We sell teaching equipment to schools and small labs from a catalogue. Teachers ask for a robotic arm kit driven by hobby servos, which pupils can build with hand tools, program, take apart and build again. It needs five axes and a gripper, one servo for each. It must pick up a small tool or block from a desk and show the same kinds of motion as an industrial arm.

Schools replace servos from their own stock, so the arm must take the standard size: case 40 to 41 × 20 mm, four ear holes on 48 × 10 mm, and a 25-tooth output of 5.9 mm. It also carries the Uno-type controller board (68.6 × 53.4 mm) that they already teach with. Its servo driver will be used in our larger robots too, so it needs spare outputs.

The arm stands indoors on an ordinary desk, often unfastened. Users may screw it down for fast work. Pupils will stall the servos, and that must not bend anything for good.

| Need | Target or limit |
|---|---|
| Yearly volume | 400 kits |
| Payload at full reach, for a pick | 70 g |
| Reach, shoulder axis to fingertips | at least 300 mm |
| Swing of each of the five axes | at least 160° |
| Width of object gripped | up to 40 mm, flat-sided or round |
| Standing unfastened | at rest, at full reach with payload, in any direction |
| Mass with electronics, without mains unit | at most 2.0 kg |
| Base footprint | at most 320 × 200 mm |
| Servo supply | 5 V, 40 W |
| Driver outputs | at least 24 servos |
| Any servo stalled | no permanent bend |
| Works cost | at most €180 a kit |

## Design

## What 70 g at full stretch asks

I set the upper arm at 102 mm and the forearm at 95. The roll horn's face comes 45 mm beyond the wrist and the fingertips another 109, so the reach is 351 mm. The payload sits 333 mm from the shoulder.

With estimated link masses, the level arm asks 9.81 × (0.055×0.051 + 0.110×0.130 + 0.145×0.21 + 0.125×0.28 + 0.070×0.333) = 1.04 N m. Leads and wrap add to that, so I work with 1.14, to be tested. Hobby servos have no continuous rating. I take half the stall torque at 5 V as the limit for a pick.

| Axis | Needs, N m | Half stall | Stall |
|---|---|---|---|
| Base | 0.23, ball friction | 0.46 | 0.92 |
| Shoulder | 1.14 | 1.18 | 2.35 |
| Elbow | 0.63, estimated | 0.64 | 1.27 |
| Wrist pitch | about 0.25 | 0.64 | 1.27 |
| Wrist roll | about 0.04 | 0.46 | 0.92 |
| Grip | gives at least 7.7 N at each jaw | 0.46 | 0.92 |

Three servo grades cover six axes. Each has its own metal gears, shaft bearings and position sensor, so I add no reducer.

## Main choices

| Question | Taken | Also weighed | Why it loses |
|---|---|---|---|
| Brackets | folded aluminium | moulded nylon | three tools at an assumed €5,000 add €37.50 to each first-year kit |
| Pitch joints | fork: horn one side, bearing the other | arm on the horn alone | 5 N acts 26 mm off the horn, so 0.13 N m bends the servo's shaft, and each sideways swing adds to it |
| Turntable | three ball casters | large ball ring | carries tilt both ways, but costs more |
| Base plate | 3 mm steel | 3 mm aluminium | the arm would stand, but with only 1.32 N m to restore it against steel's 1.74 |
| Jaws | parallelogram | simple pivoting jaws | with 60 mm jaws, each meets a 40 mm block 19° out of square |

## Standing loose on a desk

Stretched sideways, the arm puts about 1.15 N m on the base. With feet inside the plate's circle, at a radius of 75 mm, the nearest line of feet would be 65 mm from the axis, and the weight would restore (1.8 + 0.07) × 9.81 × 0.065 = 1.19 N m.

A margin of 4% is too thin beside pupils, so the circle's five feet stand on lugs of the plate, at a radius of 108 mm. Their nearest line is 93.5 mm from the axis, where the weight restores (1.83 + 0.07) × 9.81 × 0.0935 = 1.74 N m. The steel plate supplies 0.70 kg of that mass, 0.03 kg of it in the lugs. In aluminium it would be 0.46 kg lighter and restore only 1.32 N m. Moving a load at full reach still needs bench screws, until a test shows how gently it can be done without them.

The plate is a 170 mm circle with five 10 mm lugs for the feet and a 94 mm tail for the boards. Four slots in the tail take bench screws.

## A turntable that doesn't hang on a servo

The base servo hangs in a steel deck on three pillars. Its horn turns a 116 mm disc, whose rim runs on three 10 mm balls at a radius of 50 mm. In the worst direction two balls share the tilt at a lever of 25 mm: 1.15 / 0.025 = 46 N, or 23 N each. With greased sockets at a friction of 0.1, turning takes 46 × 0.050 × 0.1 = 0.23 N m. Dry sockets at 0.3 would need 0.69, above the 0.46 available. Peeled shims set the balls 0.04 mm proud, so they bear before the shaft tilts.

## One fork for three pitch joints

Each pitch servo sits in a folded cradle. A U-bracket, 52 mm between its cheeks, straddles it. The horn's 7.94 mm spigot centres the near cheek. The far cheek turns on a 4 × 8 × 3 flanged bearing, which floats along a shoulder screw, so the joint needs no shims.

Two U-brackets bolted web to web make the upper arm. A third, with an L-bracket and a cradle, makes the forearm. Repeating one bracket and one cradle serves the cost aim.

Only the near cheek carries torque, so the web twists. At shoulder stall, where two 2.2 mm screw holes narrow it, the shear is 3 × 2,350 / (20.6 × 2²) = 86 MPa, equivalent to 148 MPa in tension. 5052-H32 typically yields at about 190, but only about 160 is guaranteed. The L-bracket sees 1,270 / (20.6 × 2² / 6) = 92 MPa at elbow stall.

## A wrist and claw that come apart

Two cradles, crossed and bolted back to back, hold the pitch and roll servos. The claw hangs on the roll horn between two small angles. Two M3 screws free it.

The grip servo drives one toothed crank, which turns a second at 1:1. Each crank and a guide link, both 30 mm between pivots, keep a finger parallel. The rubber-padded jaws open to 50 mm.

The gears have 19-tooth geometry at module 1.5, on 28.5 mm centres. Their 0.16 mm backlash lets the centres close by 0.16 / (2 tan 20°) = 0.22 mm before they bind. Bushes and servo spacers therefore stand by spigots in reamed holes.

## Materials and processes at 400 a year

| Pieces | Material | Process and what it asks |
|---|---|---|
| Base plate, deck | steel S235, 3 mm | laser, tumbled, powder coat; deck tapped |
| Turntable disc | 5052-H32, 2 mm | laser, hole reamed |
| Cradle, U- and L-brackets, wrist angles | 5052-H32, 2 mm | laser and press brake; one sheet and one 2 mm bend radius; U-brackets' pivot holes reamed 8 M7 |
| Claw plate, links, fingers | 5052-H32, 3 mm | laser; pivot holes in plate and links reamed |
| Cranks | 5052-H32, 3 mm | laser, teeth milled, bores reamed; 0.8 mm root radius |
| Horns | 6061-T6 | turned, broached, tapped; chip groove behind the spline |
| Bushes, spacers | brass C360 | turned |
| Jaw pads | NBR, 1 mm | steel-rule die, self-adhesive |
| Driver, sensor shield | FR4 | etched and soldered |

Servos, bearings, casters, standoffs, controller, leads and fasteners are bought. Tumbling takes the laser's edge off parts that pupils handle.

## Power and leads

The driver has eight headers of four outputs, 32 in all. Six stalled servos would draw 13.5 A, but 40 W at 5 V is 8 A. The driver therefore starts its channels one after another and ramps each move.

The upper four servos' leads run outside the links in one bundle, which is tied to the forearm, upper arm and base, with slack at each joint. The shoulder's lead passes through a grommet in the far cheek. Only the base servo's 320 mm lead reaches the driver; the other five take extensions.

## Building and mending it

1. Centre the servos. Build the base, then the deck with its servo and greased casters, then the disc and shoulder.
2. At the works, press the bearings into the loose U-brackets; in class, bolt up the links.
3. Lower each link over its joint slightly to one side, then slide it onto the horn. The bearing has 1.6 mm of room beside the cradle, and the spigot is 1.2 mm high.
4. Build the claw flat on the bench, mesh the cranks with the jaws shut, and slide it into the wrist.
5. Fit boards and leads, then set the software limits.

To change a pitch servo, take out the horn and shoulder screws, lift the link off, then undo the ear screws. The casters can be greased through the gap under the disc.

## Check against the brief

The model below doesn't have the lower leads yet; they must be in it before the kit is released.

| Target | Verdict |
|---|---|
| 400 kits a year | met: 10 folded pieces a kit make 4,000 a year, light work for one press brake; no mould or stamping tool beyond a steel-rule die |
| 70 g at full reach | to be tested: shoulder at 97% and elbow at 98% of half stall; heavier links would need stronger servos |
| Reach 300 mm | met: 351 mm |
| Pick from a desk | met: pointing down, the hand needs the wrist 154 mm up, 81 above the shoulder; the links reach 197 |
| Hand tools, rebuilding | to be tested: bearings and clinch nuts must come fitted, and the M2 threads outlast repeated builds |
| Swing 160° | missed over the tail, where leads stop the shoulder; met clear of the tail: 180° each, wrist pitch from 20° back to 160° forward |
| Grip 40 mm | met: 50 mm between pads |
| Standing loose | met by calculation: 1.15 against 1.74 N m |
| Mass 2.0 kg | met by calculation: 1.83 kg, leads estimated; the first kit must be weighed |
| Footprint 320 × 200 mm | met: 309 × 197 mm |
| Standard servos, Uno-type board | met: 41.4 mm openings, ears on 48 × 10 mm, 25-tooth 5.9 mm horns; board on its own hole pattern |
| 5 V, 40 W | to be tested with ramped moves; missed at six stalls, 67.5 W, until the driver gets a current limit |
| 24 outputs | met: 32 |
| Stall without a bend | to be tested: 148 of a guaranteed 160 MPa, before notches; the U-brackets need a thicker web or sheet certified stronger |
| €180 | not costed; all pieces must be priced before release; served by repeated brackets, casters and the absence of moulds |

These weak spots stay open:
- Fast work or moving a load at full reach needs bench screws, and the boards block a driver from one of the four slots, which must move.
- The arm sinks without power, because there are no brakes. The buyer must say whether the shoulder needs one.
- The casters' couple pulls the base servo's shaft with about 41 N, and about 89 N at shoulder stall on a fastened base. The servo's maker must confirm that, or the disc needs the ball ring.
- The claw hangs on the roll servo's shaft alone and bends it with 0.11 N m; unless the maker allows it, an outer bearing is needed.
- Web twist lets the fingertips sag by some millimetres; a thicker web would reduce it.
- Over the tail, leads rise to more than 110 mm above the desk, where a level upper arm's underside is at 60.5 mm. The software limits must keep it out of there. To win back the shoulder's swing, the bundle, the shoulder's own lead and the lead between the boards must run low round the tail's side, clear of the arm; the route and its slack for the base's turn have to be worked out, and may take longer extensions.

design.py (build123d, millimetres) builds the pieces and their assembly, and ends with product, the parts list, where each made piece names the folder of its shop programs. Its other words: bodies: what moves as one, the first standing still; joins: how the copies of a body hold; joints: a tree, each at 0 in the pose drawn; loops: pins that close a linkage; couples: gears, screws, belts and cables; cables: drawn only; order: each copy with the way it comes from, and how far; show: about six seconds of the product at work; yearly: how many are made in a year; spec: the ratings, loads, sizes and flows of such a product; drives: what moves each axis; tools: tool points with their payload. Part 1 of 2:

FILE: design.py
"""Six-servo aluminium desk arm: five axes and a claw, on a keyhole base that carries its boards."""

from collections import defaultdict
from math import acos, asin, atan2, cos, degrees, hypot, pi, radians, sin, sqrt, tan

from build123d import *


BASE_TURN, SHOULDER_LEAN, ELBOW_LEAN, WRIST_LEAN, ROLL_TURN = -60, 4.5, -19, -12, -2

# Screws and nuts: head diameter and height; across flats and height.
HEADS = {2: (4, 1.6), 3: (5.6, 2.4)}
NUTS = {2: (4, 1.6), 3: (5.5, 2.4)}
M2_CLEAR, M2_CLOSE, M3_CLEAR, M3_CLOSE = 2.5, 2.2, 3.4, 3.2

# Standard servo: z along the shaft, 0 under the ears; the case's middle lies at x = SERVO_MID.
SERVO_L, SERVO_W, SERVO_MID = 40, 20, 10.5
SERVO_ROOM = 41.4  # standard cases are 40 to 41 long
SERVO_FOOT, SERVO_TOP, SERVO_PAD, SERVO_BOSS = -26.5, 9.5, 11, 12
EAR_SPAN, EAR_T, EAR_HOLE, EAR_PITCH, EAR_ROW = 54, 2.5, 4.4, 48, 10
EAR_HOLES = [(SERVO_MID + i * EAR_PITCH / 2, j * EAR_ROW / 2) for i in (-1, 1) for j in (-1, 1)]
EYELET_D, EYELET_T, EYELET_BORE = 7, 0.5, 3.1  # a brass eyelet in each ear centres the screw and takes its clamp
GROMMET_X, GROMMET_Z = SERVO_MID - SERVO_L / 2 - 2.5, -22
SPLINE_D, SPLINE_ROOT, SPLINE_TEETH, SPLINE_TOP = 5.9, 5.4, 25, 15.5  # 25T servo spline
HORN_D, HORN_T, HORN_TOP, HORN_SEAT = 22, 3, 18, 16.5
HUB_D, HUB_Z, HORN_RECESS, CHIP_GROOVE_D, CHIP_GROOVE_W = 9, 12.4, 6, 6.2, 0.5
PILOT_D, PILOT_H, LEAD_IN = 7.94, 1.2, 0.3  # the horn's spigot, in the reamed hole of what it drives
# Named by their torque at 6 V. At the rail's 5 V: stall torque in kg cm, stall current in A, seconds for 60 degrees; grams
SERVOS = {"Servo 11": (9.4, 2.1, 0.17, 55), "Servo 15": (13, 2.1, 0.22, 58), "Servo 25": (24, 3.0, 0.22, 62)}

# Bracket hole pattern: a large hole inside a square of small ones, upright or on its corner.
BIG_HOLE, GRID = 8, 12.5
RING = GRID / sqrt(2)
SQUARE = [(i * GRID / 2, j * GRID / 2) for i in (-1, 1) for j in (-1, 1)]
CROSS = [(RING, 0), (0, RING), (-RING, 0), (0, -RING)]

# Brackets
SHEET, BEND_R, STRAP_W = 2, 2, 25
U_INSIDE, U_REACH = 52, 51
U_ROWS = (2 * GRID, 3 * GRID)  # large holes, from the pivot
U_SMALL_ROWS = tuple((k - 0.5) * GRID for k in (2, 3, 4))
U_SPARE_HOLE, U_WEB_HOLES = 2, [(-16, 0), (16, 0)]
CHEEK = U_INSIDE / 2 + SHEET
U_MID = HORN_TOP - U_INSIDE / 2  # the bracket's middle, on the servo's shaft

# Cradle: x along the servo, y along its shaft, z up from the back plate's outer face.
CRADLE_L, CRADLE_H, CRADLE_AXIS = 58, 25.5, 14.5
CRADLE_FOOT, CRADLE_TOP, WING_FOOT = -32, 5, -24
FLANGE_W, TONGUE_W, RELIEF_Y, CORNER_R = 42, 37, -5, 2
CRADLE_BIG = [(-RING, U_MID), (RING, U_MID), (0, U_MID - RING)]
CRADLE_SMALL = sorted({(round(x + u, 3), round(y + v, 3)) for x, y in CRADLE_BIG for u, v in CROSS})
WING_HOLES = [(i * EAR_PITCH / 2, y) for i in (-1, 1) for y in (-11, -19.5)]
FLANGE_HOLES = [(x, CRADLE_AXIS + j * EAR_ROW / 2) for x in (-16, -5, 5, 16) for j in (-1, 1)]
CLINCH_HOLE, CLINCH_SHANK = 4.2, 0.9  # M3 self-clinching nut

# Idler: flanged ball bearing MF84, 4 x 8 x 3. It floats on a shoulder screw, since the horn sets the bracket's place along the shaft
BEARING_BORE, BEARING_D, BEARING_W, BEARING_FLANGE, FLANGE_T, INNER_RING_D = 4, 8, 3, 9.2, 0.6, 5.2
IDLER_L, IDLER_THREAD, IDLER_HEAD_D, IDLER_HEAD_H = 6, 4, 6, 3
SEAT_D = BEARING_D - 0.01  # M7

# Links
UPPER_ARM, L_REACH = 2 * U_REACH, 44
FOREARM = L_REACH + U_REACH
L_OFFSET = CRADLE_AXIS + SHEET
L_SEAT = L_REACH - SERVO_MID - RING
ROLL_EARS = (2 * CRADLE_AXIS, RING - SERVO_MID, SERVO_MID + RING - U_MID)  # the roll servo, from the pitch axis

# Base: plate and deck are steel, so that the arm stands loose at full reach with a good margin and the casters have a stiff floor
PLATE_T, FOOT_H, PILLAR_H, POST_H, STANDOFF_AF = 3, 8, 30, 10, 5
BASE_R, BASE_HOLE, TAIL_W, TAIL_END = 85, 50, 94, 196
FOOT_R, FOOT_Y, FOOT_XS = 108, 40, (70, 130, 190)
FOOT_ANGLES, FOOT_LUG_W, FOOT_LUG_ROOT = range(60, 360, 60), 10, 4  # the circle's feet stand out on lugs of the plate, against tipping
WINDOW_IN, WINDOW_OUT, WINDOW_W, WINDOW_R, WINDOW_ANGLES = 37, 68, 56, 4, (-90, 0, 90)
SLOT_L, SLOT_W, SLOT_XS = 26, 4, (98, 160)
TIE_SLOT_L, TIE_SLOT_W, TIE_AT = 6, 3, (129.5, 22)
DISC_R, DISC_T, PILLAR_R = 58, 2, 50
PILLAR_ANGLES, CASTER_ANGLES = (-60, 60, 180), (-120, 0, 120)
CASTER_D, CASTER_PITCH, CASTER_BALL, CASTER_LUG_D, CASTER_LUG_H = 14, 17, 10, 5, 8
BASE_TOP = FOOT_H + PLATE_T
DECK_Z = BASE_TOP + PILLAR_H
DECK_TOP = DECK_Z + PLATE_T
DISC_Z = DECK_Z - EAR_T + HORN_TOP
CASTER_H, CASTER_PRELOAD = 12, 0.04  # the horn springs the disc this far over the balls, so that they bear before the servo's shaft tilts
CASTER_SHIM = DISC_Z + CASTER_PRELOAD - DECK_TOP - CASTER_H  # peeled to fit
DISC_BOLTS = [(2 * RING, RING), (2 * RING, -RING)]
DECK_EARS = [(-x, y) for x, y in EAR_HOLES]

# Harness
WIRE_D, WRAP_D, SERVO_LEAD = 1.2, 9, 320
TIE_W, TIE_T, TIE_HEAD = 2.5, 1, 4.5
BUSHING_D, BUSHING_LIP, BUSHING_BORE = 11, 1.2, 5
COUPLING_L, COUPLING_T = 22, 4


def polar(radius, angle):
    return radius * cos(radians(angle)), radius * sin(radians(angle))


FEET = [polar(FOOT_R, a) for a in FOOT_ANGLES] + [(x, j * FOOT_Y) for x in FOOT_XS for j in (-1, 1)]
PILLARS = [polar(PILLAR_R, a) for a in PILLAR_ANGLES]
CASTER_HOLES = [tuple((Rot(0, 0, a) * Pos(PILLAR_R, j * CASTER_PITCH / 2)).position)[:2] for a in CASTER_ANGLES for j in (-1, 1)]

# Claw: x along the hand from the roll horn, z square to the plate.
CLAW_T, TAB_W, TAB_H, CLAW_NECK = 3, 18, 11.5, 9
MODULE, TEETH, SECTOR, BACKLASH, ROOT_R = 1.5, 19, 7, 0.16, 0.8
GEAR_X, GEAR_Y = 26, MODULE * TEETH / 2
LINK_X, LINK_Y, CRANK_L, CRANK_W, EYE_D, LINK_W = 46.5, 5, 30, 9, 8.5, 4
CRANK_Z = 2 * CLAW_T + 0.5
PIVOT_D, PIVOT_PLAY, BUSH_D, BUSH_BORE, END_PLAY = 4.5, 0.06, 7, 3.1, 0.25  # bushes
SPIGOT_H = 2  # bushes and spacers stand in reamed holes of the plate, which set the gears' centres
ANGLE_L, ANGLE_BOLTS, ANGLE_SCREW = 14, [(9.5, -4.5), (9.5, 4.5)], RING - CLAW_T / 2
NOTCH_W, NOTCH_L = 7, 1.5  # room for the roll horn's screw
FRAME_W, FRAME_SLOT, BOSS_HOLE = 18, 8, 15
SPACER_D, SPACER_L = 6, HORN_TOP - CRANK_Z - EAR_T
CLAW_EARS = [(GEAR_X + v, -GEAR_Y - u) for u, v in EAR_HOLES]
FINGER_PIN = (GEAR_X - LINK_X, GEAR_Y - LINK_Y)
FINGER_L, FINGER_BACK, JAW_FLAT, TIP_HOLE = 32.5, 4.3, 1.7, (26.5, 0)
JAW_X, JAW_Y, PAD_L, PAD_T, PAD_R = 23, 4.5, 9, 1, 0.5  # a rubber pad on each tip evens out the pivots' play
OPENING, SQUEEZE = 50, 1.5  # the cranks turn that many degrees past shut, through the backlash and into the pads

# The screwdriver that it holds by the neck
NECK_R, TOOL_X, TOOL_TILT, TOOL_RIB = 6.8, 90.5, 5, 90
DIMPLE_D, DIMPLE_DEPTH, DIMPLE_RINGS, DIMPLE_ROWS, DIMPLE_STEP = 1.2, 0.5, 13, 11, 22
GRIP = degrees(asin((NECK_R - LINK_Y + JAW_FLAT) / CRANK_L))
GRIP_SHUT, GRIP_OPEN = (degrees(asin((gap / 2 + JAW_Y + PAD_T - LINK_Y) / CRANK_L)) for gap in (0, OPENING))

# Boards
PCB_T, PITCH, PIN, PIN_HOLE, HEADER_H = 1.6, 2.54, 0.64, 1.0, 2.5
BOARD_Z = BASE_TOP + POST_H
DRIVER_W, DRIVER_L, DRIVER_X = 60, 65, 95
DRIVER_HOLES = [(i * 26, j * 28.5) for i in (-1, 1) for j in (-1, 1)]
SERVO_HEADERS = [(i * 25.4, (k - 1.5) * 4.5 * PITCH) for i in (1, -1) for k in (3, 2, 1, 0)]
LOGIC_TERMINAL, LOGIC_SOCKET, SERVO_TERMINAL = (-13, -27.5), (3.5, -27.5), (14.5, -27.5)
SERIAL_SOCKET, TTL_HEADER, BAUD_HEADER = (-5, 23.5), (-14, -12), (16.5, 24)
TERMINAL_PINS, TERMINAL_HOLE = [(-2.5, 0), (2.5, 0)], 1.4
DE9_PINS = [((k - 2) * 2.77, -1.42) for k in range(5)] + [((k - 1.5) * 2.77, 1.42) for k in range(4)]  # pins 1 to 9
DE9_LOCKS = [(-12.5, 0), (12.5, 0)]
PLUG_H, SOCKET = 14, PIN - 0.02
# Arduino Uno outline, holes and shield headers
UNO_L, UNO_W, UNO_AT, UNO_SOCKET_H = 68.6, 53.4, (188, -38), 8.5
UNO_HOLES = [(13.97, 2.54), (15.24, 50.8), (66.04, 7.62), (66.04, 35.56)]
UNO_ROWS = [(32.77, 50.8, 8), (54.61, 50.8, 8), (39.37, 2.54, 6), (57.15, 2.54, 6)]
UNO_PARTS = {"USB": (-6.3, 38.1), "jack": (-2, 7.6), "chip": (45, 16.5), "regulator": (7.5, 18), "fuse": (4, 27.5)}
POSTS = [(DRIVER_X + x, y) for x, y in DRIVER_HOLES] + [(UNO_AT[0] - y, UNO_AT[1] + x) for x, y in UNO_HOLES]
SHIELD_W, SHIELD_AT = 57, (162.5, 3.5)
SHIELD_Z = BOARD_Z + PCB_T + UNO_SOCKET_H + HEADER_H
STACK_ROWS = [(UNO_AT[0] - y - SHIELD_AT[0], UNO_AT[1] + x - SHIELD_AT[1], n) for x, y, n in UNO_ROWS]
SENSOR_HEADERS = [(-6, (k - 1.5) * 4.2 * PITCH) for k in range(4)] + [(7, (k - 0.8) * 4.2 * PITCH) for k in range(2)]
COM_HEADER, LCD_SOCKET, SHIELD_TERMINAL, SELECT_HEADER = (7, 20), (-17, -4), (22.5, -22), (15, -21)


def pin_grid(across, along):
    """Pins at 2.54 about the origin, row by row."""
    return [((i - (across - 1) / 2) * PITCH, (j - (along - 1) / 2) * PITCH) for j in range(along) for i in range(across)]


def shifted(points, by):
    return [(x + by[0], y + by[1]) for x, y in points]


def corners_at(sketch, points):
    """The sketch's vertices that lie nearest to the points."""
    return [sketch.vertices().sort_by_distance((*p, 0))[0] for p in points]


def elbow_section(plane, corner, legs, t, r):
    """Section of one right-angled bend: its outer corner, and its two legs with their signs."""
    (x, y), (a, b) = corner, legs
    i, j = a / abs(a), b / abs(b)
    with BuildSketch() as s:
        with BuildLine():
            Polyline((x, y), (x + a, y), (x + a, y + j * t), (x + i * t, y + j * t), (x + i * t, y + b), (x, y + b), close=True)
        make_face()
        fillet(corners_at(s, [(x + i * t, y + j * t)]), r)
        fillet(corners_at(s, [corner]), r + t)
    return plane * s.sketch


# ---------------------------------------------------------------- base

def make_base_plate():
    with BuildPart() as p:
        with BuildSketch() as s:
            Circle(BASE_R)
            Rectangle(TAIL_END, TAIL_W, align=(Align.MIN, Align.CENTER))
            fillet(s.vertices().filter_by_position(Axis.X, 1, TAIL_END), CORNER_R)
            for angle in FOOT_ANGLES:
                with Locations(polar(FOOT_R / 2, angle)):
                    SlotCenterToCenter(FOOT_R, FOOT_LUG_W, rotation=angle)
            half = degrees(asin(FOOT_LUG_W / 2 / BASE_R))
            fillet(corners_at(s, [polar(BASE_R, angle + i * half) for angle in FOOT_ANGLES for i in (-1, 1)]), FOOT_LUG_ROOT)
            Circle(BASE_HOLE / 2, mode=Mode.SUBTRACT)
            with BuildSketch(mode=Mode.PRIVATE) as window:
                Polygon((WINDOW_IN, 0), (WINDOW_OUT, -WINDOW_W / 2), (WINDOW_OUT, WINDOW_W / 2), align=None)
                fillet(window.vertices(), WINDOW_R)
            for angle in WINDOW_ANGLES:
                add(window.sketch, rotation=angle, mode=Mode.SUBTRACT)
            with Locations([(x, j * (FOOT_Y - SLOT_W / 2)) for x in SLOT_XS for j in (-1, 1)]):
                SlotOverall(SLOT_L, SLOT_W, mode=Mode.SUBTRACT)
            with Locations(TIE_AT), GridLocations(WRAP_D + TIE_SLOT_W, 1, 2, 1):
                SlotOverall(TIE_SLOT_L, TIE_SLOT_W, rotation=90, mode=Mode.SUBTRACT)
            with Locations(FEET + PILLARS + POSTS):
                Circle(M3_CLEAR / 2, mode=Mode.SUBTRACT)
        extrude(amount=PLATE_T)
    return p.part


def deck_outline():
    with BuildSketch() as s:
        Circle(DISC_R)
        # the servo's window, with a notch for the rib of each ear
        with Locations((-SERVO_MID, 0)):
            RectangleRounded(SERVO_ROOM, SERVO_W + 1, 1, mode=Mode.SUBTRACT)
            SlotOverall(EAR_SPAN, 3, mode=Mode.SUBTRACT)
        with Locations(PILLARS):
            Circle(M3_CLEAR / 2, mode=Mode.SUBTRACT)
    return s.sketch


def make_deck():
    with BuildPart() as p:
        extrude(deck_outline(), PLATE_T, dir=(0, 0, 1))
        with Locations(DECK_EARS):
            Hole(1.5)
        with Locations(CASTER_HOLES):
            Hole(M2_CLEAR / 2)
    return p.part


def make_turntable():
    with BuildPart() as p:
        with BuildSketch():
            Circle(DISC_R)
            Circle(BIG_HOLE / 2, mode=Mode.SUBTRACT)
            with Locations(CROSS + DISC_BOLTS):
                Circle(M2_CLOSE / 2, mode=Mode.SUBTRACT)
        extrude(amount=DISC_T)
    return p.part


def make_standoff(length):
    """Brass hexagon standoff, M3 at both ends."""
    with BuildPart() as p:
        with BuildSketch():
            RegularPolygon(STANDOFF_AF / 2, 6, major_radius=False)
            Circle(1.5, mode=Mode.SUBTRACT)
        extrude(amount=length)
    return p.part


def make_caster_housing():
    with BuildPart() as p:
        Cylinder(CASTER_D / 2, CASTER_H - 2, align=(Align.CENTER, Align.CENTER, Align.MIN))
        chamfer(p.edges().sort_by(Axis.Z)[-1], 1)
        with BuildSketch():
            SlotCenterToCenter(CASTER_PITCH, CASTER_LUG_D, rotation=90)
        extrude(amount=CASTER_LUG_H)
        with Locations((0, 0, CASTER_H - CASTER_BALL / 2)):
            Sphere(CASTER_BALL / 2 + 0.05, mode=Mode.SUBTRACT)
        with GridLocations(1, CASTER_PITCH, 1, 2):
            Hole(1)
    return p.part


def make_caster_ball():
    with BuildPart() as p:
        Sphere(CASTER_BALL / 2)
    return p.part


# ---------------------------------------------------------------- brackets

def make_u_bracket():
    """The web's outer face lies on z = 0, the pivot along x at z = U_REACH."""
    with BuildPart() as p:
        for side in (-1, 1):
            extrude(elbow_section(Plane.XZ, (side * CHEEK, 0), (-side * CHEEK, U_REACH), SHEET, BEND_R), STRAP_W / 2, both=True)
            with BuildSketch(Plane.YZ.offset(side * (CHEEK - SHEET / 2))):
                with Locations((0, U_REACH)):
                    Circle(STRAP_W / 2)
            extrude(amount=SHEET / 2, both=True)
        with BuildSketch(Plane.YZ):
            with Locations((0, U_REACH)):
                Circle(SEAT_D / 2)
            with Locations([(0, U_REACH - row) for row in U_ROWS]):
                Circle(BIG_HOLE / 2)
            with Locations(shifted(SQUARE, (0, U_REACH))):
                Circle(M2_CLOSE / 2)
            with Locations([(i * GRID / 2, U_REACH - row) for row in U_SMALL_ROWS for i in (-1, 1)]):
                Circle(M2_CLEAR / 2)
            with Locations(shifted(CROSS, (0, U_REACH))):
                Circle(U_SPARE_HOLE / 2)
        extrude(amount=CHEEK, both=True, mode=Mode.SUBTRACT)
        with BuildSketch():
            Circle(BIG_HOLE / 2)
            with Locations(SQUARE):
                Circle(M2_CLOSE / 2)
            with Locations(U_WEB_HOLES):
                Circle(M2_CLEAR / 2)
        extrude(amount=SHEET, mode=Mode.SUBTRACT)
        mouths = [e for e in p.edges().filter_by(GeomType.CIRCLE) if e.is_closed and abs(e.arc_center.X) > CHEEK - 0.1 and hypot(e.arc_center.Y, e.arc_center.Z - U_REACH) < 0.1]
        chamfer(mouths, LEAD_IN)
    return p.part


def make_l_bracket():
    """The long leg lies on z = 0 along +x; the short leg stands on x = 0."""
    with BuildPart() as p:
        extrude(elbow_section(Plane.XZ, (0, 0), (L_SEAT, L_OFFSET), SHEET, BEND_R), STRAP_W / 2, both=True)
        for plane, centre, pattern in ((Plane.XY, (L_SEAT, 0), CROSS), (Plane.YZ, (0, L_OFFSET), SQUARE)):
            with BuildSketch(plane):
                with Locations(centre):
                    Circle(STRAP_W / 2)
            extrude(amount=SHEET)
            with BuildSketch(plane):
                with Locations(centre):
                    Circle(BIG_HOLE / 2)
                with Locations(shifted(pattern, centre)):
                    Circle(M2_CLOSE / 2)
            extrude(amount=SHEET, mode=Mode.SUBTRACT)
    return p.part


def cradle_back(flange_end, tab_end):
    """The back plate, with its flange and its two tabs running on in the flat to those y."""
    with BuildSketch() as s:
        with BuildLine():
            Polyline((0, flange_end), (FLANGE_W / 2, flange_end), (FLANGE_W / 2, WING_FOOT), (CRADLE_L / 2, WING_FOOT), (CRADLE_L / 2, tab_end),
                     (SERVO_ROOM / 2, tab_end), (SERVO_ROOM / 2, RELIEF_Y), (TONGUE_W / 2, RELIEF_Y), (TONGUE_W / 2, CRADLE_TOP), (0, CRADLE_TOP), close=True)
        make_face()
        fillet(corners_at(s, [(CRADLE_L / 2, WING_FOOT), (TONGUE_W / 2, CRADLE_TOP)]), CORNER_R)
        fillet(corners_at(s, [(FLANGE_W / 2, WING_FOOT), (SERVO_ROOM / 2, RELIEF_Y), (TONGUE_W / 2, RELIEF_Y)]), 0.8)
        mirror(about=Plane.YZ)
        with Locations(CRADLE_BIG):
            Circle(BIG_HOLE / 2, mode=Mode.SUBTRACT)
        with Locations(WING_HOLES):
            Circle(M3_CLEAR / 2, mode=Mode.SUBTRACT)
    return s.sketch


def make_cradle():
    bend = SHEET + BEND_R
    with BuildPart() as p:
        extrude(cradle_back(CRADLE_FOOT + bend, -bend), SHEET, dir=(0, 0, 1))
        extrude(elbow_section(Plane.YZ, (CRADLE_FOOT, 0), (bend + 1, CRADLE_H), SHEET, BEND_R), FLANGE_W / 2, both=True)
        for side in (-1, 1):
            middle = Plane.YZ.offset(side * (CRADLE_L + SERVO_ROOM) / 4)
            extrude(elbow_section(middle, (0, 0), (-bend - 1, CRADLE_H), SHEET, BEND_R), (CRADLE_L - SERVO_ROOM) / 4, both=True)
        fillet(p.edges().filter_by(Axis.Y).group_by(Axis.Z)[-1], CORNER_R)
        with Locations(CRADLE_SMALL):
            Hole(M2_CLOSE / 2)
        with BuildSketch(Plane.XZ):
            with Locations(shifted(EAR_HOLES, (-SERVO_MID, CRADLE_AXIS))):
                Circle(M3_CLOSE / 2)
        extrude(amount=SHEET, mode=Mode.SUBTRACT)
        with BuildSketch(Plane.XZ.offset(-CRADLE_FOOT)):
            with Locations((-SERVO_MID, CRADLE_AXIS), (SERVO_MID, CRADLE_AXIS)):
                Circle(CLINCH_HOLE / 2)
            with Locations(FLANGE_HOLES):
                Circle(M2_CLEAR / 2)
        extrude(amount=-SHEET, mode=Mode.SUBTRACT)
    return p.part


# ---------------------------------------------------------------- claw

def tab_end(length):
    """The flat end of a wrist tab, along +x from its root, rounded like the horn."""
    with BuildSketch() as s:
        Rectangle(length, TAB_W, align=(Align.MIN, Align.CENTER))
        fillet(s.vertices().group_by(Axis.X)[-1], 5)
    return s.sketch


def claw_outline():
    """The claw plate's end, at x = 0, stands on the roll horn between the two wrist angles."""
    frame_end = CLAW_EARS[-1][1] - 4
    with BuildSketch() as s:
        shoulder, hip, nose = (GEAR_X - 5, GEAR_Y + 6), (GEAR_X + 6, GEAR_Y + 6), (LINK_X + 5, LINK_Y + 4)
        half = [(0, TAB_W / 2), (CLAW_NECK, TAB_W / 2), shoulder, hip, nose]
        Polygon(*[(x, -y) for x, y in half], *half[::-1], align=None)
        fillet(corners_at(s, [shoulder, hip, nose, (nose[0], -nose[1])]), 5)
        with Locations((GEAR_X, -GEAR_Y)):
            with Locations((0, (frame_end + GEAR_Y) / 2)):
                RectangleRounded(FRAME_W, -frame_end - GEAR_Y, 3)
            Circle(BOSS_HOLE / 2 + 4)
            Circle(BOSS_HOLE / 2, mode=Mode.SUBTRACT)
            with Locations((0, -21)):
                RectangleRounded(FRAME_SLOT, 19, 1.5, mode=Mode.SUBTRACT)
        with Locations((LINK_X - 7.5, 0)):
            Circle(BIG_HOLE / 2, mode=Mode.SUBTRACT)
        RectangleRounded(2 * NOTCH_L, NOTCH_W, 1, mode=Mode.SUBTRACT)
        with Locations(ANGLE_BOLTS):
            Circle(M3_CLOSE / 2, mode=Mode.SUBTRACT)
    return s.sketch


def angle_outline(start):
    """The wrist angle's flat leg, from x = start on."""
    with BuildSketch() as s:
        with Locations((start, 0)):
            Rectangle(ANGLE_L - start, TAB_W, align=(Align.MIN, Align.CENTER))
        fillet(s.vertices().group_by(Axis.X)[-1], 3)
    return s.sketch


CLAW_PIVOTS = [(GEAR_X, GEAR_Y), (LINK_X, LINK_Y), (LINK_X, -LINK_Y)]


def make_claw_plate():
    with BuildPart() as p:
        extrude(claw_outline(), CLAW_T, dir=(0, 0, 1))
        with Locations(CLAW_PIVOTS + CLAW_EARS):
            Hole(PIVOT_D / 2)
    return p.part


def make_wrist_angle():
    """One leg lies on the claw plate at z = 0, the other on the roll horn at x = 0."""
    bend = SHEET + BEND_R
    with BuildPart() as p:
        extrude(angle_outline(bend), SHEET, dir=(0, 0, 1))
        extrude(elbow_section(Plane.XZ, (0, 0), (bend + 1, bend + 0.5), SHEET, BEND_R), TAB_W / 2, both=True)
        extrude(Plane((0, 0, bend), (0, 0, 1), (1, 0, 0)) * tab_end(TAB_H - bend), SHEET, dir=(1, 0, 0))
        with Locations(ANGLE_BOLTS):
            Hole(M3_CLOSE / 2)
        with BuildSketch(Plane.YZ):
            with Locations((0, ANGLE_SCREW)):
                Circle(M2_CLOSE / 2)
        extrude(amount=SHEET, mode=Mode.SUBTRACT)
    return p.part


def crank_outline(first_tooth, way):
    """Hub, arm along +x, and a sector of involute teeth (20 degrees) from that angle on."""
    base, root, tip = GEAR_Y * cos(radians(20)), GEAR_Y - 1.25 * MODULE, GEAR_Y + MODULE
    involute = lambda r: tan(acos(base / r)) - acos(base / r)
    half = lambda r: degrees((pi * MODULE - BACKLASH) / 4 / GEAR_Y + involute(GEAR_Y) - involute(r))
    with BuildSketch() as tooth:
        with BuildLine():
            for side in (-1, 1):
                Line(polar(root - 1, side * half(base)), polar(base, side * half(base)))
                ThreePointArc(*[polar(r, side * half(r)) for r in (base, GEAR_Y + 0.2 * MODULE, tip)])
            ThreePointArc(polar(tip, -half(tip)), (tip, 0), polar(tip, half(tip)))
            Line(polar(root - 1, -half(base)), polar(root - 1, half(base)))
        make_face()
    with BuildSketch() as s:
        Circle(root)
        for k in range(SECTOR):
            add(tooth.sketch, rotation=first_tooth + way * k * 360 / TEETH)
        with Locations((CRANK_L / 2, 0)):
            SlotCenterToCenter(CRANK_L, CRANK_W)
        fillet([v for v in s.vertices() if abs(hypot(v.X, v.Y) - root) < 0.01], ROOT_R)
    return s.sketch


DRIVE_TOOTH, IDLER_TOOTH = 90 - 360 / TEETH, -90 + 180 / TEETH


def make_drive_crank():
    with BuildPart() as p:
        extrude(crank_outline(DRIVE_TOOTH, 1), CLAW_T, dir=(0, 0, 1))
        Hole(BIG_HOLE / 2)
        with Locations(CROSS[::2]):
            Hole(M2_CLOSE / 2)
        with Locations((CRANK_L, 0)):
            Hole(PIVOT_D / 2)
    return p.part


def make_idler_crank():
    with BuildPart() as p:
        extrude(crank_outline(IDLER_TOOTH, -1), CLAW_T, dir=(0, 0, 1))
        with Locations(CROSS[::2]):
            Hole(M2_CLEAR / 2)
        with Locations((0, 0), (CRANK_L, 0)):
            Hole(PIVOT_D / 2)
    return p.part


def make_guide_link():
    with BuildPart() as p:
        with BuildSketch() as s:
            Rectangle(CRANK_L, LINK_W, align=(Align.MIN, Align.CENTER))
            with Locations((0, 0), (CRANK_L, 0)):
                Circle(EYE_D / 2)
            fillet([v for v in s.vertices() if abs(abs(v.Y) - LINK_W / 2) < 0.01], 2)
        extrude(amount=CLAW_T)
        with Locations((0, 0), (CRANK_L, 0)):
            Hole(PIVOT_D / 2)
    return p.part


def finger_outline():
    """About the guide link's pivot; the land for the jaw's pad lies at y = -JAW_Y."""
    jaw = [(JAW_X, -JAW_Y), (JAW_X + PAD_L, -JAW_Y)]
    heel, crown = (JAW_X - 4, -JAW_FLAT), (FINGER_L - 3.5, FINGER_BACK)
    with BuildSketch() as s:
        Polygon((0, -JAW_FLAT), heel, *jaw, (FINGER_L, -JAW_FLAT), crown, (0, FINGER_BACK), align=None)
        fillet(corners_at(s, [crown, (FINGER_L, -JAW_FLAT)]), 3)
        with Locations((FINGER_PIN[0] / 2, FINGER_PIN[1] / 2)):
            SlotCenterToCenter(hypot(*FINGER_PIN), CRANK_W, rotation=degrees(atan2(FINGER_PIN[1], FINGER_PIN[0])))
        fillet(corners_at(s, [heel, (4, -JAW_FLAT), (2, FINGER_BACK)]), 1.5)
    return s.sketch


def finger_plate(tip_hole):
    with BuildPart() as p:
        extrude(finger_outline(), CLAW_T, dir=(0, 0, 1))
        with Locations((0, 0), FINGER_PIN):
            Hole(M3_CLOSE / 2)
        with Locations(TIP_HOLE):
            Hole(tip_hole / 2)
    return p.part


def make_finger_plate():
    return finger_plate(M3_CLOSE)


def make_tapped_finger_plate():
    return finger_plate(3)


def make_jaw_pad():
    with BuildPart() as p:
        with BuildSketch():
            RectangleRounded(PAD_L, 2 * CLAW_T, PAD_R)
        extrude(amount=PAD_T)
    return p.part


def pivot_bush(collar, spigot=0):
    """The screw, at 0.4 N m, clamps the bush; the crank or link turns on its journal. The collar's top lies on z = 0."""
    r, top, foot = (PIVOT_D - PIVOT_PLAY) / 2, CLAW_T + END_PLAY, -collar - spigot
    below = [(r, foot), (r, -collar)] if spigot else []
    with BuildPart() as p:
        with BuildSketch(Plane.XZ) as s:
            Polygon((BUSH_BORE / 2, foot), *below, (BUSH_D / 2, -collar), (BUSH_D / 2, 0), (r, 0), (r, top), (BUSH_BORE / 2, top), align=None)
            chamfer(corners_at(s, [(r, top), *below[:1]]), LEAD_IN)
        revolve(axis=Axis.Z)
    return p.part


def make_finger_bush():
    return pivot_bush(CRANK_Z - 2 * CLAW_T)


def make_plate_bush():
    return pivot_bush(CRANK_Z - CLAW_T, SPIGOT_H)


def make_servo_spacer():
    """It stands on the servo's ear at z = 0; its spigot goes into the claw plate."""
    r, top = (PIVOT_D - PIVOT_PLAY) / 2, SPACER_L + SPIGOT_H
    with BuildPart() as p:
        with BuildSketch(Plane.XZ) as s:
            Polygon((1.5, 0), (SPACER_D / 2, 0), (SPACER_D / 2, SPACER_L), (r, SPACER_L), (r, top), (1.5, top), align=None)
            chamfer(corners_at(s, [(SPACER_D / 2, 0), (r, top)]), LEAD_IN)
        revolve(axis=Axis.Z)
    return p.part


# ---------------------------------------------------------------- servos and bearings

def make_servo_case():
    with BuildPart() as p:
        with BuildSketch(Plane.XY.offset(SERVO_FOOT)):
            with Locations((SERVO_MID, 0)):
                RectangleRounded(SERVO_L, SERVO_W, 1.5)
        extrude(amount=SERVO_TOP - SERVO_FOOT)
        chamfer(p.edges().group_by(Axis.Z)[-1] + p.edges().group_by(Axis.Z)[0], 0.6)
        # seams of the lid and the gear cover
        with BuildSketch(Plane.XY.offset(SERVO_FOOT + 4), Plane.XY.offset(-2)):
            with Locations((SERVO_MID, 0)):
                Rectangle(SERVO_L + 1, SERVO_W + 1)
                RectangleRounded(SERVO_L - 0.4, SERVO_W - 0.4, 1.3, mode=Mode.SUBTRACT)
        extrude(amount=0.3, mode=Mode.SUBTRACT)
        with BuildSketch():
            with Locations((SERVO_MID, 0)):
                RectangleRounded(EAR_SPAN, SERVO_W - 1.5, 1.5)
            with Locations(EAR_HOLES):
                Circle(EAR_HOLE / 2, mode=Mode.SUBTRACT)
            with Locations([(SERVO_MID + i * EAR_SPAN / 2, j * EAR_ROW / 2) for i in (-1, 1) for j in (-1, 1)]):
                Rectangle(4, 2.4, mode=Mode.SUBTRACT)
        extrude(amount=EAR_T)
        with BuildSketch(Plane.XZ):
            with Locations((SERVO_MID, EAR_T)):
                Trapezoid(EAR_SPAN - 2, 2, 18, align=(Align.CENTER, Align.MIN))
        extrude(amount=0.7, both=True)
        # the label's pad, and the boss of the upper bearing
        with BuildSketch(Plane.XY.offset(SERVO_TOP)):
            Circle(8.5)
            with Locations((12, 0)):
                RectangleRounded(24, 17, 1.5)
        extrude(amount=SERVO_PAD - SERVO_TOP)
        with Locations((0, 0, SERVO_PAD)):
            Cylinder(6.5, 2 * (SERVO_BOSS - SERVO_PAD))
        with Locations((0, 0, SERVO_BOSS)):
            Hole(3.03, 6)
        with Locations((GROMMET_X, 0, GROMMET_Z)):
            Box(3, 6.5, 3.6, align=(Align.MIN, Align.CENTER, Align.CENTER))
        # the four case screws, sunk in the lid
        with BuildSketch(Plane.XY.offset(SERVO_FOOT)):
            with Locations((SERVO_MID, 0)), GridLocations(SERVO_L - 6, SERVO_W - 6, 2, 2):
                Circle(2)
                Circle(1.6, mode=Mode.SUBTRACT)
                Rectangle(2, 0.5)
                Rectangle(0.5, 2)
        extrude(amount=1, mode=Mode.SUBTRACT)
    return p.part


SPLINE = [polar((SPLINE_ROOT if k % 2 else SPLINE_D) / 2, k * 180 / SPLINE_TEETH) for k in range(2 * SPLINE_TEETH)]


def spline():
    with BuildSketch() as s:
        Polygon(*SPLINE, align=None)
    return Plane.XY.offset(SERVO_BOSS) * s.sketch


def make_servo_output():
    with BuildPart() as p:
        with Locations((0, 0, SERVO_BOSS)):
            Cylinder(3, 5.97, align=(Align.CENTER, Align.CENTER, Align.MAX))
        extrude(spline(), SPLINE_TOP - SERVO_BOSS)
        with Locations((0, 0, SPLINE_TOP)):
            Hole(1.5, 7)
    return p.part


def disc_horn(pilot):
    """Drawn where it sits on the servo."""
    under, rim, spigot = HORN_TOP - HORN_T, HORN_D / 2, PILOT_D / 2
    crown = [(spigot, HORN_TOP), (spigot, HORN_TOP + pilot)] if pilot else []
    with BuildPart() as p:
        with BuildSketch(Plane.XZ) as s:
            Polygon((M3_CLOSE / 2, HUB_Z), (HUB_D / 2, HUB_Z), (HUB_D / 2, under), (rim, under), (rim, HORN_TOP), *crown,
                    (HORN_RECESS / 2, HORN_TOP + pilot), (HORN_RECESS / 2, HORN_SEAT), (M3_CLOSE / 2, HORN_SEAT), align=None)
            chamfer(corners_at(s, [(HUB_D / 2, HUB_Z), *crown[1:]]), LEAD_IN)
            with Locations((0, SPLINE_TOP)):  # room for the broach's chips
                Rectangle(CHIP_GROOVE_D / 2, CHIP_GROOVE_W, align=(Align.MIN, Align.MAX), mode=Mode.SUBTRACT)
        revolve(axis=Axis.Z)
        extrude(spline(), SPLINE_TOP - SERVO_BOSS, mode=Mode.SUBTRACT)
        with Locations(SQUARE):
            Hole(1, 2 * HORN_TOP)
    return p.part


def make_horn():
    return disc_horn(PILOT_H)


def make_roll_horn():
    return disc_horn(0)


def make_eyelet():
    """The flange lies on z = 0; the sleeve is as long as the ear is thick."""
    with BuildPart() as p:
        Cylinder(EYELET_D / 2, EYELET_T, align=(Align.CENTER, Align.CENTER, Align.MIN))
        Cylinder(EAR_HOLE / 2, EAR_T, align=(Align.CENTER, Align.CENTER, Align.MAX))
        Hole(EYELET_BORE / 2)
    return p.part


def make_ring(bore, outside, height):
    with BuildPart() as p:
        Cylinder(outside / 2, height, align=(Align.CENTER, Align.CENTER, Align.MIN))
        Hole(bore / 2)
    return p.part


def make_bearing_outer():
    """Outer ring and shields; the flange lies on z = 0."""
    with BuildPart() as p:
        with BuildSketch(Plane.XZ):
            r, w, lip, ring = BEARING_D / 2, BEARING_W, INNER_RING_D / 2 + 0.03, BEARING_D / 2 - 0.6
            Polygon((lip, 0.2), (ring, 0.2), (ring, 0), (BEARING_FLANGE / 2, 0), (BEARING_FLANGE / 2, FLANGE_T), (r, FLANGE_T), (r, w), (ring, w), (ring, w - 0.2), (lip, w - 0.2), align=None)
        revolve(axis=Axis.Z)
    return p.part


# ---------------------------------------------------------------- fasteners

def make_screw(d, length):
    """ISO 7045 pan head with a cross recess."""
    head, high = HEADS[d]
    with BuildPart() as p:
        with BuildSketch(Plane.XZ):
            with BuildLine():
                Polyline((0.28 * head, high), (0, high), (0, -length), (0.38 * d, -length), (d / 2, 0.12 * d - length), (d / 2, 0), (head / 2, 0), (head / 2, 0.42 * high))
                RadiusArc((head / 2, 0.42 * high), (0.28 * head, high), -0.7 * high)
            make_face()
        revolve(axis=Axis.Z)
        with BuildSketch(Plane.XY.offset(high)):
            Rectangle(0.5 * head, 0.12 * head)
            Rectangle(0.12 * head, 0.5 * head)
        extrude(amount=-0.55 * high, mode=Mode.SUBTRACT)
    return p.part


def make_idler_screw():
    """Shoulder screw 4 x 6, M3; the shoulder's end lies on z = 0."""
    with BuildPart() as p:
        with BuildSketch(Plane.XZ) as s:
            r, top = (BEARING_BORE - 0.02) / 2, IDLER_L + IDLER_HEAD_H
            Polygon((0, -IDLER_THREAD), (1.5, -IDLER_THREAD), (1.5, 0), (r, 0), (r, IDLER_L), (IDLER_HEAD_D / 2, IDLER_L), (IDLER_HEAD_D / 2, top), (0, top), align=None)
            chamfer(corners_at(s, [(1.5, -IDLER_THREAD), (IDLER_HEAD_D / 2, top)]), LEAD_IN)
        revolve(axis=Axis.Z)
        with BuildSketch(Plane.XY.offset(top)):
            RegularPolygon(1, 6, major_radius=False)
        extrude(amount=-2, mode=Mode.SUBTRACT)
    return p.part


def make_nut(d, collar=0):
    """ISO 4032; with a collar, ISO 10511."""
    flats, high = NUTS[d]
    with BuildPart() as p:
        with BuildSketch():
            RegularPolygon(flats / 2, 6, major_radius=False)
        extrude(amount=high)
        if collar:
            with Locations((0, 0, high)):
                Cone(2.6, 2.2, collar, align=(Align.CENTER, Align.CENTER, Align.MIN))
        Hole(d / 2)
    return p.part


def make_clinch_nut():
    with BuildPart() as p:
        Cylinder(3.15, 1.5, align=(Align.CENTER, Align.CENTER, Align.MIN))
        Cylinder(CLINCH_HOLE / 2, CLINCH_SHANK, align=(Align.CENTER, Align.CENTER, Align.MAX))
        Hole(1.5)
    return p.part


# ---------------------------------------------------------------- boards and connectors

def make_driver_board():
    with BuildPart() as p:
        with BuildSketch():
            RectangleRounded(DRIVER_W, DRIVER_L, CORNER_R)
            with Locations(DRIVER_HOLES + shifted(DE9_LOCKS, SERIAL_SOCKET)):
                Circle(M3_CLOSE / 2, mode=Mode.SUBTRACT)
            pins = [q for at in SERVO_HEADERS for q in shifted(pin_grid(3, 4), at)] + shifted(DE9_PINS, SERIAL_SOCKET)
            with Locations(pins + shifted(pin_grid(3, 1), TTL_HEADER) + shifted(pin_grid(2, 2), BAUD_HEADER) + shifted(pin_grid(2, 1), LOGIC_SOCKET)):
                Circle(PIN_HOLE / 2, mode=Mode.SUBTRACT)
            with Locations(shifted(TERMINAL_PINS, LOGIC_TERMINAL) + shifted(TERMINAL_PINS, SERVO_TERMINAL)):
                Circle(TERMINAL_HOLE / 2, mode=Mode.SUBTRACT)
        extrude(amount=PCB_T)
    return p.part


def make_sensor_shield():
    with BuildPart() as p:
        with BuildSketch():
            RectangleRounded(SHIELD_W, SHIELD_W, 1)
            pins = [q for at in SENSOR_HEADERS for q in shifted(pin_grid(3, 4), at)] + [q for x, y, n in STACK_ROWS for q in shifted(pin_grid(1, n), (x, y))]
            with Locations(pins + shifted(pin_grid(3, 1), COM_HEADER) + shifted(pin_grid(2, 7), LCD_SOCKET) + shifted(pin_grid(1, 2), SELECT_HEADER)):
                Circle(PIN_HOLE / 2, mode=Mode.SUBTRACT)
            with Locations(shifted(TERMINAL_PINS, SHIELD_TERMINAL)):
                Circle(TERMINAL_HOLE / 2, mode=Mode.SUBTRACT)
        extrude(amount=PCB_T)
    return p.part


def make_header(across, along):
    """Pin header at 2.54; it stands on z = 0."""
    with BuildPart() as p:
        Box(across * PITCH, along * PITCH, HEADER_H, align=(Align.CENTER, Align.CENTER, Align.MIN))
        with Locations([(x, y, -3) for x, y in pin_grid(across, along)]):
            Box(PIN, PIN, 3 + HEADER_H + 6, align=(Align.CENTER, Align.CENTER, Align.MIN))
    return p.part


def make_plug(across, along, height):
    """Socket housing at 2.54 for those pins."""
    with BuildPart() as p:
        Box(across * PITCH - 0.06, along * PITCH - 0.06, height, align=(Align.CENTER, Align.CENTER, Align.MIN))
        with Locations(pin_grid(across, along)):
            Box(SOCKET, SOCKET, 6.2, align=(Align.CENTER, Align.CENTER, Align.MIN), mode=Mode.SUBTRACT)
    return p.part


def make_terminal():
    """Two-pole screw terminal at 5.0; the wires enter from -y."""
    with BuildPart() as p:
        with BuildSketch(Plane.YZ):
            Polygon((-3.8, 0), (3.8, 0), (3.8, 6.5), (2.6, 10), (-2.2, 10), (-3.8, 6.5), align=None)
        extrude(amount=5, both=True)
        with Locations([(x, y, 10) for x, y in TERMINAL_PINS]):
            Hole(1.7, 1.5)
            Box(3.2, 0.6, 4.4, mode=Mode.SUBTRACT)
        with Locations([(x, -3.8, 3.2) for x, y in TERMINAL_PINS]):
            Box(3, 10, 3.4, mode=Mode.SUBTRACT)
        with Locations(TERMINAL_PINS):
            Cylinder(0.5, 3.5, align=(Align.CENTER, Align.CENTER, Align.MAX))
    return p.part


def make_shrouded_header(across, along, size):
    """Pins in a box that is open upward, with a key slot."""
    with BuildPart() as p:
        Box(*size, align=(Align.CENTER, Align.CENTER, Align.MIN))
        with Locations((0, 0, 2)):
            Box(size[0] - 2, size[1] - 2, size[2], align=(Align.CENTER, Align.CENTER, Align.MIN), mode=Mode.SUBTRACT)
            Box(size[0], 3, size[2], align=(Align.MIN, Align.CENTER, Align.MIN), mode=Mode.SUBTRACT)
        with Locations([(x, y, -3) for x, y in pin_grid(across, along)]):
            Box(PIN, PIN, size[2] + 2, align=(Align.CENTER, Align.CENTER, Align.MIN))
    return p.part


def make_serial_socket():
    """DE-9 female, right-angled, with two board locks; it faces +y."""
    with BuildPart() as p:
        with Locations((0, 9, 0)):
            Box(19, 12.5, 11, align=(Align.CENTER, Align.MAX, Align.MIN))
            Box(30.8, 12.5, 2.5, align=(Align.CENTER, Align.MAX, Align.MIN))
            Box(30.8, 3, 12.5, align=(Align.CENTER, Align.MAX, Align.MIN))
        with BuildSketch(Plane.XZ.offset(-9)) as s:
            with Locations((0, 6.25)):
                Trapezoid(16.9, 7.9, 80, rotation=180)
            fillet(s.vertices(), 2)
            with Locations([(x, 6.25 - y) for x, y in DE9_PINS]):
                Circle(0.55, mode=Mode.SUBTRACT)
            with Locations(shifted(DE9_LOCKS, (0, 6.25))):
                RegularPolygon(2.7, 6)
                Circle(1.2, mode=Mode.SUBTRACT)
        extrude(amount=-5.5)
        with Locations(DE9_PINS):
            Cylinder(0.3, 3, align=(Align.CENTER, Align.CENTER, Align.MAX))
        with Locations(DE9_LOCKS):
            Cylinder(1.5, 3, align=(Align.CENTER, Align.CENTER, Align.MAX))
    return p.part


def make_controller():
    with BuildPart() as p:
        with BuildSketch():
            edge = UNO_L - PITCH
            Polygon((0, 0), (edge, 0), (edge, 2.5), (UNO_L, 5), (UNO_L, 38), (edge, 40.5), (edge, UNO_W - 1.5), (edge - 1.5, UNO_W), (0, UNO_W), align=None)
            with Locations(UNO_HOLES):
                Circle(M3_CLOSE / 2, mode=Mode.SUBTRACT)
        extrude(amount=PCB_T)
    return p.part


def make_controller_usb():
    """USB-B socket; it faces -x."""
    with BuildPart() as p:
        Box(16, 12, 10.8, align=(Align.MIN, Align.CENTER, Align.MIN))
        with BuildSketch(Plane.YZ) as s:
            with Locations((0, 5.4)):
                Rectangle(8.5, 7.8)
                chamfer(s.vertices().group_by(Axis.Y)[-1], 1.5)
                Rectangle(5.6, 3.2, mode=Mode.SUBTRACT)
        extrude(amount=9, mode=Mode.SUBTRACT)
    return p.part


def make_controller_jack():
    """Barrel jack 5.5 x 2.1; it faces -x."""
    with BuildPart() as p:
        Box(3.5, 9, 10.8, align=(Align.MIN, Align.CENTER, Align.MIN))
        with BuildSketch(Plane.YZ):
            Rectangle(8.4, 6.3, align=(Align.CENTER, Align.MIN))
            with Locations((0, 6.3)):
                Circle(4.2)
        extrude(amount=13)
        with BuildSketch(Plane.YZ):
            with Locations((0, 6.3)):
                Circle(3.1)
                Circle(1, mode=Mode.SUBTRACT)
        extrude(amount=9, mode=Mode.SUBTRACT)
    return p.part


def make_controller_socket(pins):
    with BuildPart() as p:
        Box(pins * PITCH, PITCH, UNO_SOCKET_H, align=(Align.CENTER, Align.CENTER, Align.MIN))
        with Locations([(x, y, UNO_SOCKET_H) for x, y in pin_grid(pins, 1)]):
            Box(SOCKET, SOCKET, 6.2, align=(Align.CENTER, Align.CENTER, Align.MAX), mode=Mode.SUBTRACT)
    return p.part


def make_controller_chip():
    """ATmega328P in its DIP socket."""
    with BuildPart() as p:
        Box(35.5, 10, 3, align=(Align.CENTER, Align.CENTER, Align.MIN))
        Box(34.5, 7, 6.5, align=(Align.CENTER, Align.CENTER, Align.MIN))
    return p.part


def make_controller_regulator():
    """SOT-223."""
    with BuildPart() as p:
        Box(3.5, 6.5, 1.7, align=(Align.CENTER, Align.CENTER, Align.MIN))
        with Locations((2.6, 0)):
            Box(1.8, 3, 0.4, align=(Align.CENTER, Align.CENTER, Align.MIN))
        with Locations((-2.6, 0)), GridLocations(1, 2.3, 1, 3):
            Box(1.8, 0.7, 0.4, align=(Align.CENTER, Align.CENTER, Align.MIN))
    return p.part


def make_controller_fuse():
    with BuildPart() as p:
        Box(3.2, 4.5, 1, align=(Align.CENTER, Align.CENTER, Align.MIN))
    return p.part


# ---------------------------------------------------------------- harness

def make_cable_tie():
    """Drawn tight round a strip that lies on y = 0 and the leads above it; the leads run along z."""
    with BuildPart() as p:
        with BuildSketch():
            for grown, mode in ((TIE_T, Mode.ADD), (0, Mode.SUBTRACT)):
                with Locations((0, SHEET + WRAP_D / 2)):
                    Circle(WRAP_D / 2 + grown, mode=mode)
                    Rectangle(WRAP_D + 2 * grown, SHEET + WRAP_D / 2 + grown, align=(Align.CENTER, Align.MAX), mode=mode)
        extrude(amount=TIE_W / 2, both=True)
        with Locations((0, SHEET + WRAP_D)):
            Box(TIE_HEAD, TIE_HEAD - TIE_T, TIE_HEAD, align=(Align.CENTER, Align.MIN, Align.CENTER))
    return p.part


def make_lead_grommet():
    """For a hole of 8 in a sheet of 2, whose middle lies on z = 0."""
    with BuildPart() as p:
        Cylinder(BUSHING_D / 2, SHEET + 2 * BUSHING_LIP)
        fillet(p.edges().filter_by(GeomType.CIRCLE), 0.8)
        with BuildSketch():
            Circle(BUSHING_D)
            Circle(BIG_HOLE / 2, mode=Mode.SUBTRACT)
        extrude(amount=SHEET / 2, both=True, mode=Mode.SUBTRACT)
        Hole(BUSHING_BORE / 2)
    return p.part


# ---------------------------------------------------------------- the screwdriver, along z from its neck

SWELL = Spline((NECK_R, 4.5), (8.2, 17), (11, 30), (12, 40), (11, 49), tangents=((0, 1), (-0.25, 1)))


def tool_swell(arc):
    """The handle's swell behind its neck, over that arc about +x."""
    with BuildPart() as p:
        with BuildSketch(Plane.XZ.rotated((0, 0, -arc / 2))):
            with BuildLine():
                add(SWELL)
                Polyline((11, 49), (4.5, 49), (4.5, 4.5), (NECK_R, 4.5))
            make_face()
        revolve(axis=Axis.Z, revolution_arc=arc)
    return p.part


def make_tool_grip():
    with BuildPart() as p:
        with BuildSketch(Plane.XZ):
            with BuildLine():
                Spline((6.7, -17), (7.8, -12.5), (NECK_R, -4.5), tangents=((0.4, 1), (0, 1)))
                Polyline((NECK_R, -4.5), (NECK_R, 4.5), (4.5, 4.5), (4.5, -17), (6.7, -17))
            make_face()
        revolve(axis=Axis.Z)
        add(tool_swell(360 - TOOL_RIB), rotation=(0, 0, 180))
        rings = [SWELL @ ((k + 1.5) / (DIMPLE_RINGS + 2)) for k in range(DIMPLE_RINGS)]
        turns = [180 + (k - DIMPLE_ROWS // 2) * DIMPLE_STEP for k in range(DIMPLE_ROWS)]
        with Locations([Rot(0, 0, turn) * Pos(at.X, 0, at.Y) * Rot(0, 90, 0) for at in rings for turn in turns]):
            Cylinder(DIMPLE_D / 2, 2 * DIMPLE_DEPTH, mode=Mode.SUBTRACT)
    return p.part


def make_tool_handle():
    """The hard core, which shows at both ends and along one rib."""
    with BuildPart() as p:
        with BuildSketch(Plane.XZ):
            with BuildLine():
                Spline((1.7, -24.5), (5, -22.5), (6.7, -17), tangents=((1, 0), (0.1, 1)))
                Polyline((6.7, -17), (4.5, -17), (4.5, 49), (11, 49))
                Spline((11, 49), (7.5, 55), (0, 57.5), tangents=((-0.25, 1), (-1, 0)))
                Polyline((0, 57.5), (0, 10), (1.7, 10), (1.7, -24.5))
            make_face()
        revolve(axis=Axis.Z)
        add(tool_swell(TOOL_RIB))
    return p.part


def make_tool_blade():
    with BuildPart() as p:
        with BuildSketch(Plane.XZ):
            Polygon((0, -97), (0.6, -97), (1.7, -90), (1.7, 10), (0, 10), align=None)
        revolve(axis=Axis.Z)
    return p.part


# ---------------------------------------------------------------- frames: x back, y away, z along each link

def frame(origin, x_dir, z_dir):
    return Location(Plane(origin, x_dir, z_dir))


FLIP = Rot(180, 0, 0)

PITCH_SERVO = frame((0, U_MID, 0), (0, 0, 1), (0, -1, 0))  # in a link: shaft toward -y, case up the link
CRADLE = frame((SERVO_MID, -CRADLE_AXIS, 0), (-1, 0, 0), (0, 1, 0))  # round a servo

stand = Rot(0, 0, 90)  # the base's own x runs along its tail
table = stand * Pos(0, 0, DISC_Z) * Rot(0, 0, BASE_TURN)
shoulder = table * Pos(RING - SERVO_MID, 0, DISC_T + CRADLE_AXIS)
upper = shoulder * Rot(0, SHOULDER_LEAN, 0)
fore = upper * Pos(0, 0, UPPER_ARM) * Rot(0, ELBOW_LEAN, 0)
wrist = fore * Pos(0, 0, FOREARM) * Rot(0, WRIST_LEAN, 0)
hand = wrist * Pos(ROLL_EARS) * Rot(0, 0, ROLL_TURN)
claw = hand * frame((-CLAW_T / 2, 0, HORN_TOP), (0, 0, 1), (1, 0, 0))
base_servo = stand * Pos(0, 0, DECK_Z - EAR_T) * Rot(0, 0, 180)
shoulder_servo = shoulder * PITCH_SERVO * Rot(0, 0, -90)
elbow_servo, pitch_servo = fore * PITCH_SERVO, wrist * PITCH_SERVO
roll_servo = wrist * Pos(ROLL_EARS) * Rot(0, 0, 90)
grip_servo = claw * Pos(GEAR_X, -GEAR_Y, CRANK_Z - HORN_TOP) * Rot(0, 0, -90)
driver = stand * Pos(DRIVER_X, 0, BOARD_Z)
controller = stand * Pos(*UNO_AT, BOARD_Z) * Rot(0, 0, 90)
shield = stand * Pos(*SHIELD_AT, SHIELD_Z)


def point(place, *xyz):
    return list((place * Pos(*xyz)).position) if xyz else list(place.position)


def way(place, direction=(0, 0, 1)):
    return list((Rot(place.orientation) * Pos(direction)).position.normalized())


# ---------------------------------------------------------------- the copies, in the order of assembly
# Every screw of the arm that has no lock nut takes medium threadlocker.

places, bodies, joins, order = defaultdict(list), defaultdict(list), [], []


def copy(piece, body, place):
    places[piece].append(place)
    bodies[body].append(f"{piece}-{len(places[piece])}")
    return bodies[body][-1]


def put(steps, names, direction=None, travel=25):
    steps.append({"put": names, "from": direction, "travel": travel} if direction else {"put": names})
    return names


def fit(steps, piece, body, spots, direction=(0, 0, 1), travel=25):
    """Copies of one piece that come in along the same direction of their own frames."""
    return put(steps, [copy(piece, body, spot) for spot in spots], way(spots[0], direction), travel)


def bolt(steps, body, d, length, spots, grip=None, nut=None):
    """Screws whose heads bear at the spots, with nuts on the far side of that grip."""
    screws = fit(steps, f"Screw M{d}x{length}", body, spots, travel=length + 1)
    if grip:
        fit(steps, nut or f"Nut M{d}", body, [spot * Pos(0, 0, -grip) * FLIP * Rot(0, 0, 30) for spot in spots], travel=length - grip + 0.5)
    return screws


def group(name, steps, direction=None, travel=60, into=order):
    into.append({"group": name, "steps": steps})
    put(into, ["@" + name], direction, travel)


def straddle(name, steps, link, side):
    """A link comes down over its joint a little to one side, and then across, so that the horn's spigot enters the cheek."""
    order.append({"group": name, "steps": steps})
    order.append({"put": ["@" + name], "path": [[(PILOT_H + 0.2) * v for v in way(link, (0, side, 0))], [60 * v for v in way(link)]]})


def spots(place, points, z=0, turn=Location()):
    return [place * Pos(x, y, z) * turn for x, y in points]


def servo(steps, kind, body, place, driven, horn_place, direction=(0, 0, 1)):
    """A servo's case and its output; the output turns with the driven body."""
    pair = [copy(f"{kind} case", body, place), copy(f"{kind} output", driven, horn_place)]
    return put(steps, pair, way(place, direction), 45)


def ear_screws(steps, body, case, length, ears):
    """An eyelet is pushed into each of the servo's ears, where it stays, and a screw goes through it."""
    joins.extend([name, case, "press"] for name in fit(steps, "Eyelet", body, ears, travel=4))
    bolt(steps, body, 3, length, [ear * Pos(0, 0, EYELET_T) for ear in ears])


def horn(steps, body, place, piece="Horn"):
    return fit(steps, piece, body, [place], travel=6)[0]


def horn_screw(steps, body, place):
    fit(steps, "Horn screw", body, [place * Pos(0, 0, HORN_SEAT)], travel=10)


def cradle(steps, body, place, idler=True, direction=None):
    name = put(steps, [copy("Cradle", body, place * CRADLE)], direction)[0]
    if idler:
        joins.append([fit(steps, "Clinch nut", body, [place * Pos(0, 0, CRADLE_FOOT + SHEET)], travel=3)[0], name, "press"])
    return name


def seated_servo(steps, kind, body, place, driven, horn_place, direction=(0, 1, 0), piece="Horn"):
    pair = servo(steps, kind, body, place, driven, horn_place, direction)
    ear_screws(steps, body, pair[0], 8, spots(place, EAR_HOLES, EAR_T))
    for holes in (EAR_HOLES[::2], EAR_HOLES[1::2])[::direction[1]]:
        nuts = [copy("Nut M3", body, spot) for spot in spots(place, holes, -SHEET, FLIP)]
        steps.append({"put": nuts, "path": [[4 * v for v in way(place, (0, 0, -1))], [30 * v for v in way(place, (0, direction[1], 0))]]})
    horn(steps, driven, horn_place, piece)
    return pair


def idler_bearing(steps, bracket, bracket_body, horn_place, cradle_body):
    """Pressed into the loose bracket by its flange, with an anvil between the cheeks."""
    seat = horn_place * Pos(0, 0, U_MID - CHEEK - FLANGE_T)
    rings = put(steps, [copy("Bearing outer ring", bracket_body, seat), copy("Bearing inner ring", cradle_body, seat)], way(seat, (0, 0, -1)), 10)
    joins.append([rings[0], bracket, "press"])


def close_joint(bracket_body, horn_place, cradle_body):
    """The idler screw goes through the far cheek's bearing and seats on the clinch nut; then the horn's screws go into the near cheek."""
    fit(order, "Idler screw", cradle_body, [horn_place * Pos(0, 0, CRADLE_FOOT + SHEET - CLINCH_SHANK) * FLIP], travel=12)
    bolt(order, bracket_body, 2, 6, spots(horn_place, SQUARE, HORN_TOP + SHEET))
    horn_screw(order, bracket_body, horn_place)


def soldered(steps, board, piece, at):
    names = fit(steps, piece, "base", at, travel=8)
    joins.extend([name, board, "solder"] for name in names)
    return names


def plugged(steps, header, piece, at):
    for spot in at:
        joins.append([fit(steps, piece, "base", [spot], travel=10)[0], header, "press"])


# Base plate, with its feet, pillars and posts
steps = []
base_plate = put(steps, [copy("Base plate", "base", stand * Pos(0, 0, FOOT_H))])[0]
fit(steps, "Pillar", "base", spots(stand, PILLARS, BASE_TOP))
fit(steps, "Board post", "base", spots(stand, POSTS, BASE_TOP))
bolt(steps, "base", 3, 8, spots(stand, PILLARS, FOOT_H, FLIP))
bolt(steps, "base", 3, 6, spots(stand, POSTS, FOOT_H, FLIP))
fit(steps, "Foot", "base", spots(stand, FEET), (0, 0, -1))
bolt(steps, "base", 3, 6, spots(stand, FEET, BASE_TOP))
group("base", steps)

# Deck, base servo and the three ball casters that carry the turntable's rim
# Each ball slides in its nylon socket under the arm's tilting moment, so the sockets are packed with PTFE grease
steps = []
put(steps, [copy("Deck", "base", stand * Pos(0, 0, DECK_Z))])
table_horn = table * Pos(0, 0, -HORN_TOP) * Rot(0, 0, 45)
base_drive = servo(steps, "Servo 11", "base", base_servo, "turntable", table_horn, (0, 0, -1))
ear_screws(steps, "base", base_drive[0], 6, spots(base_servo, EAR_HOLES, 0, FLIP))
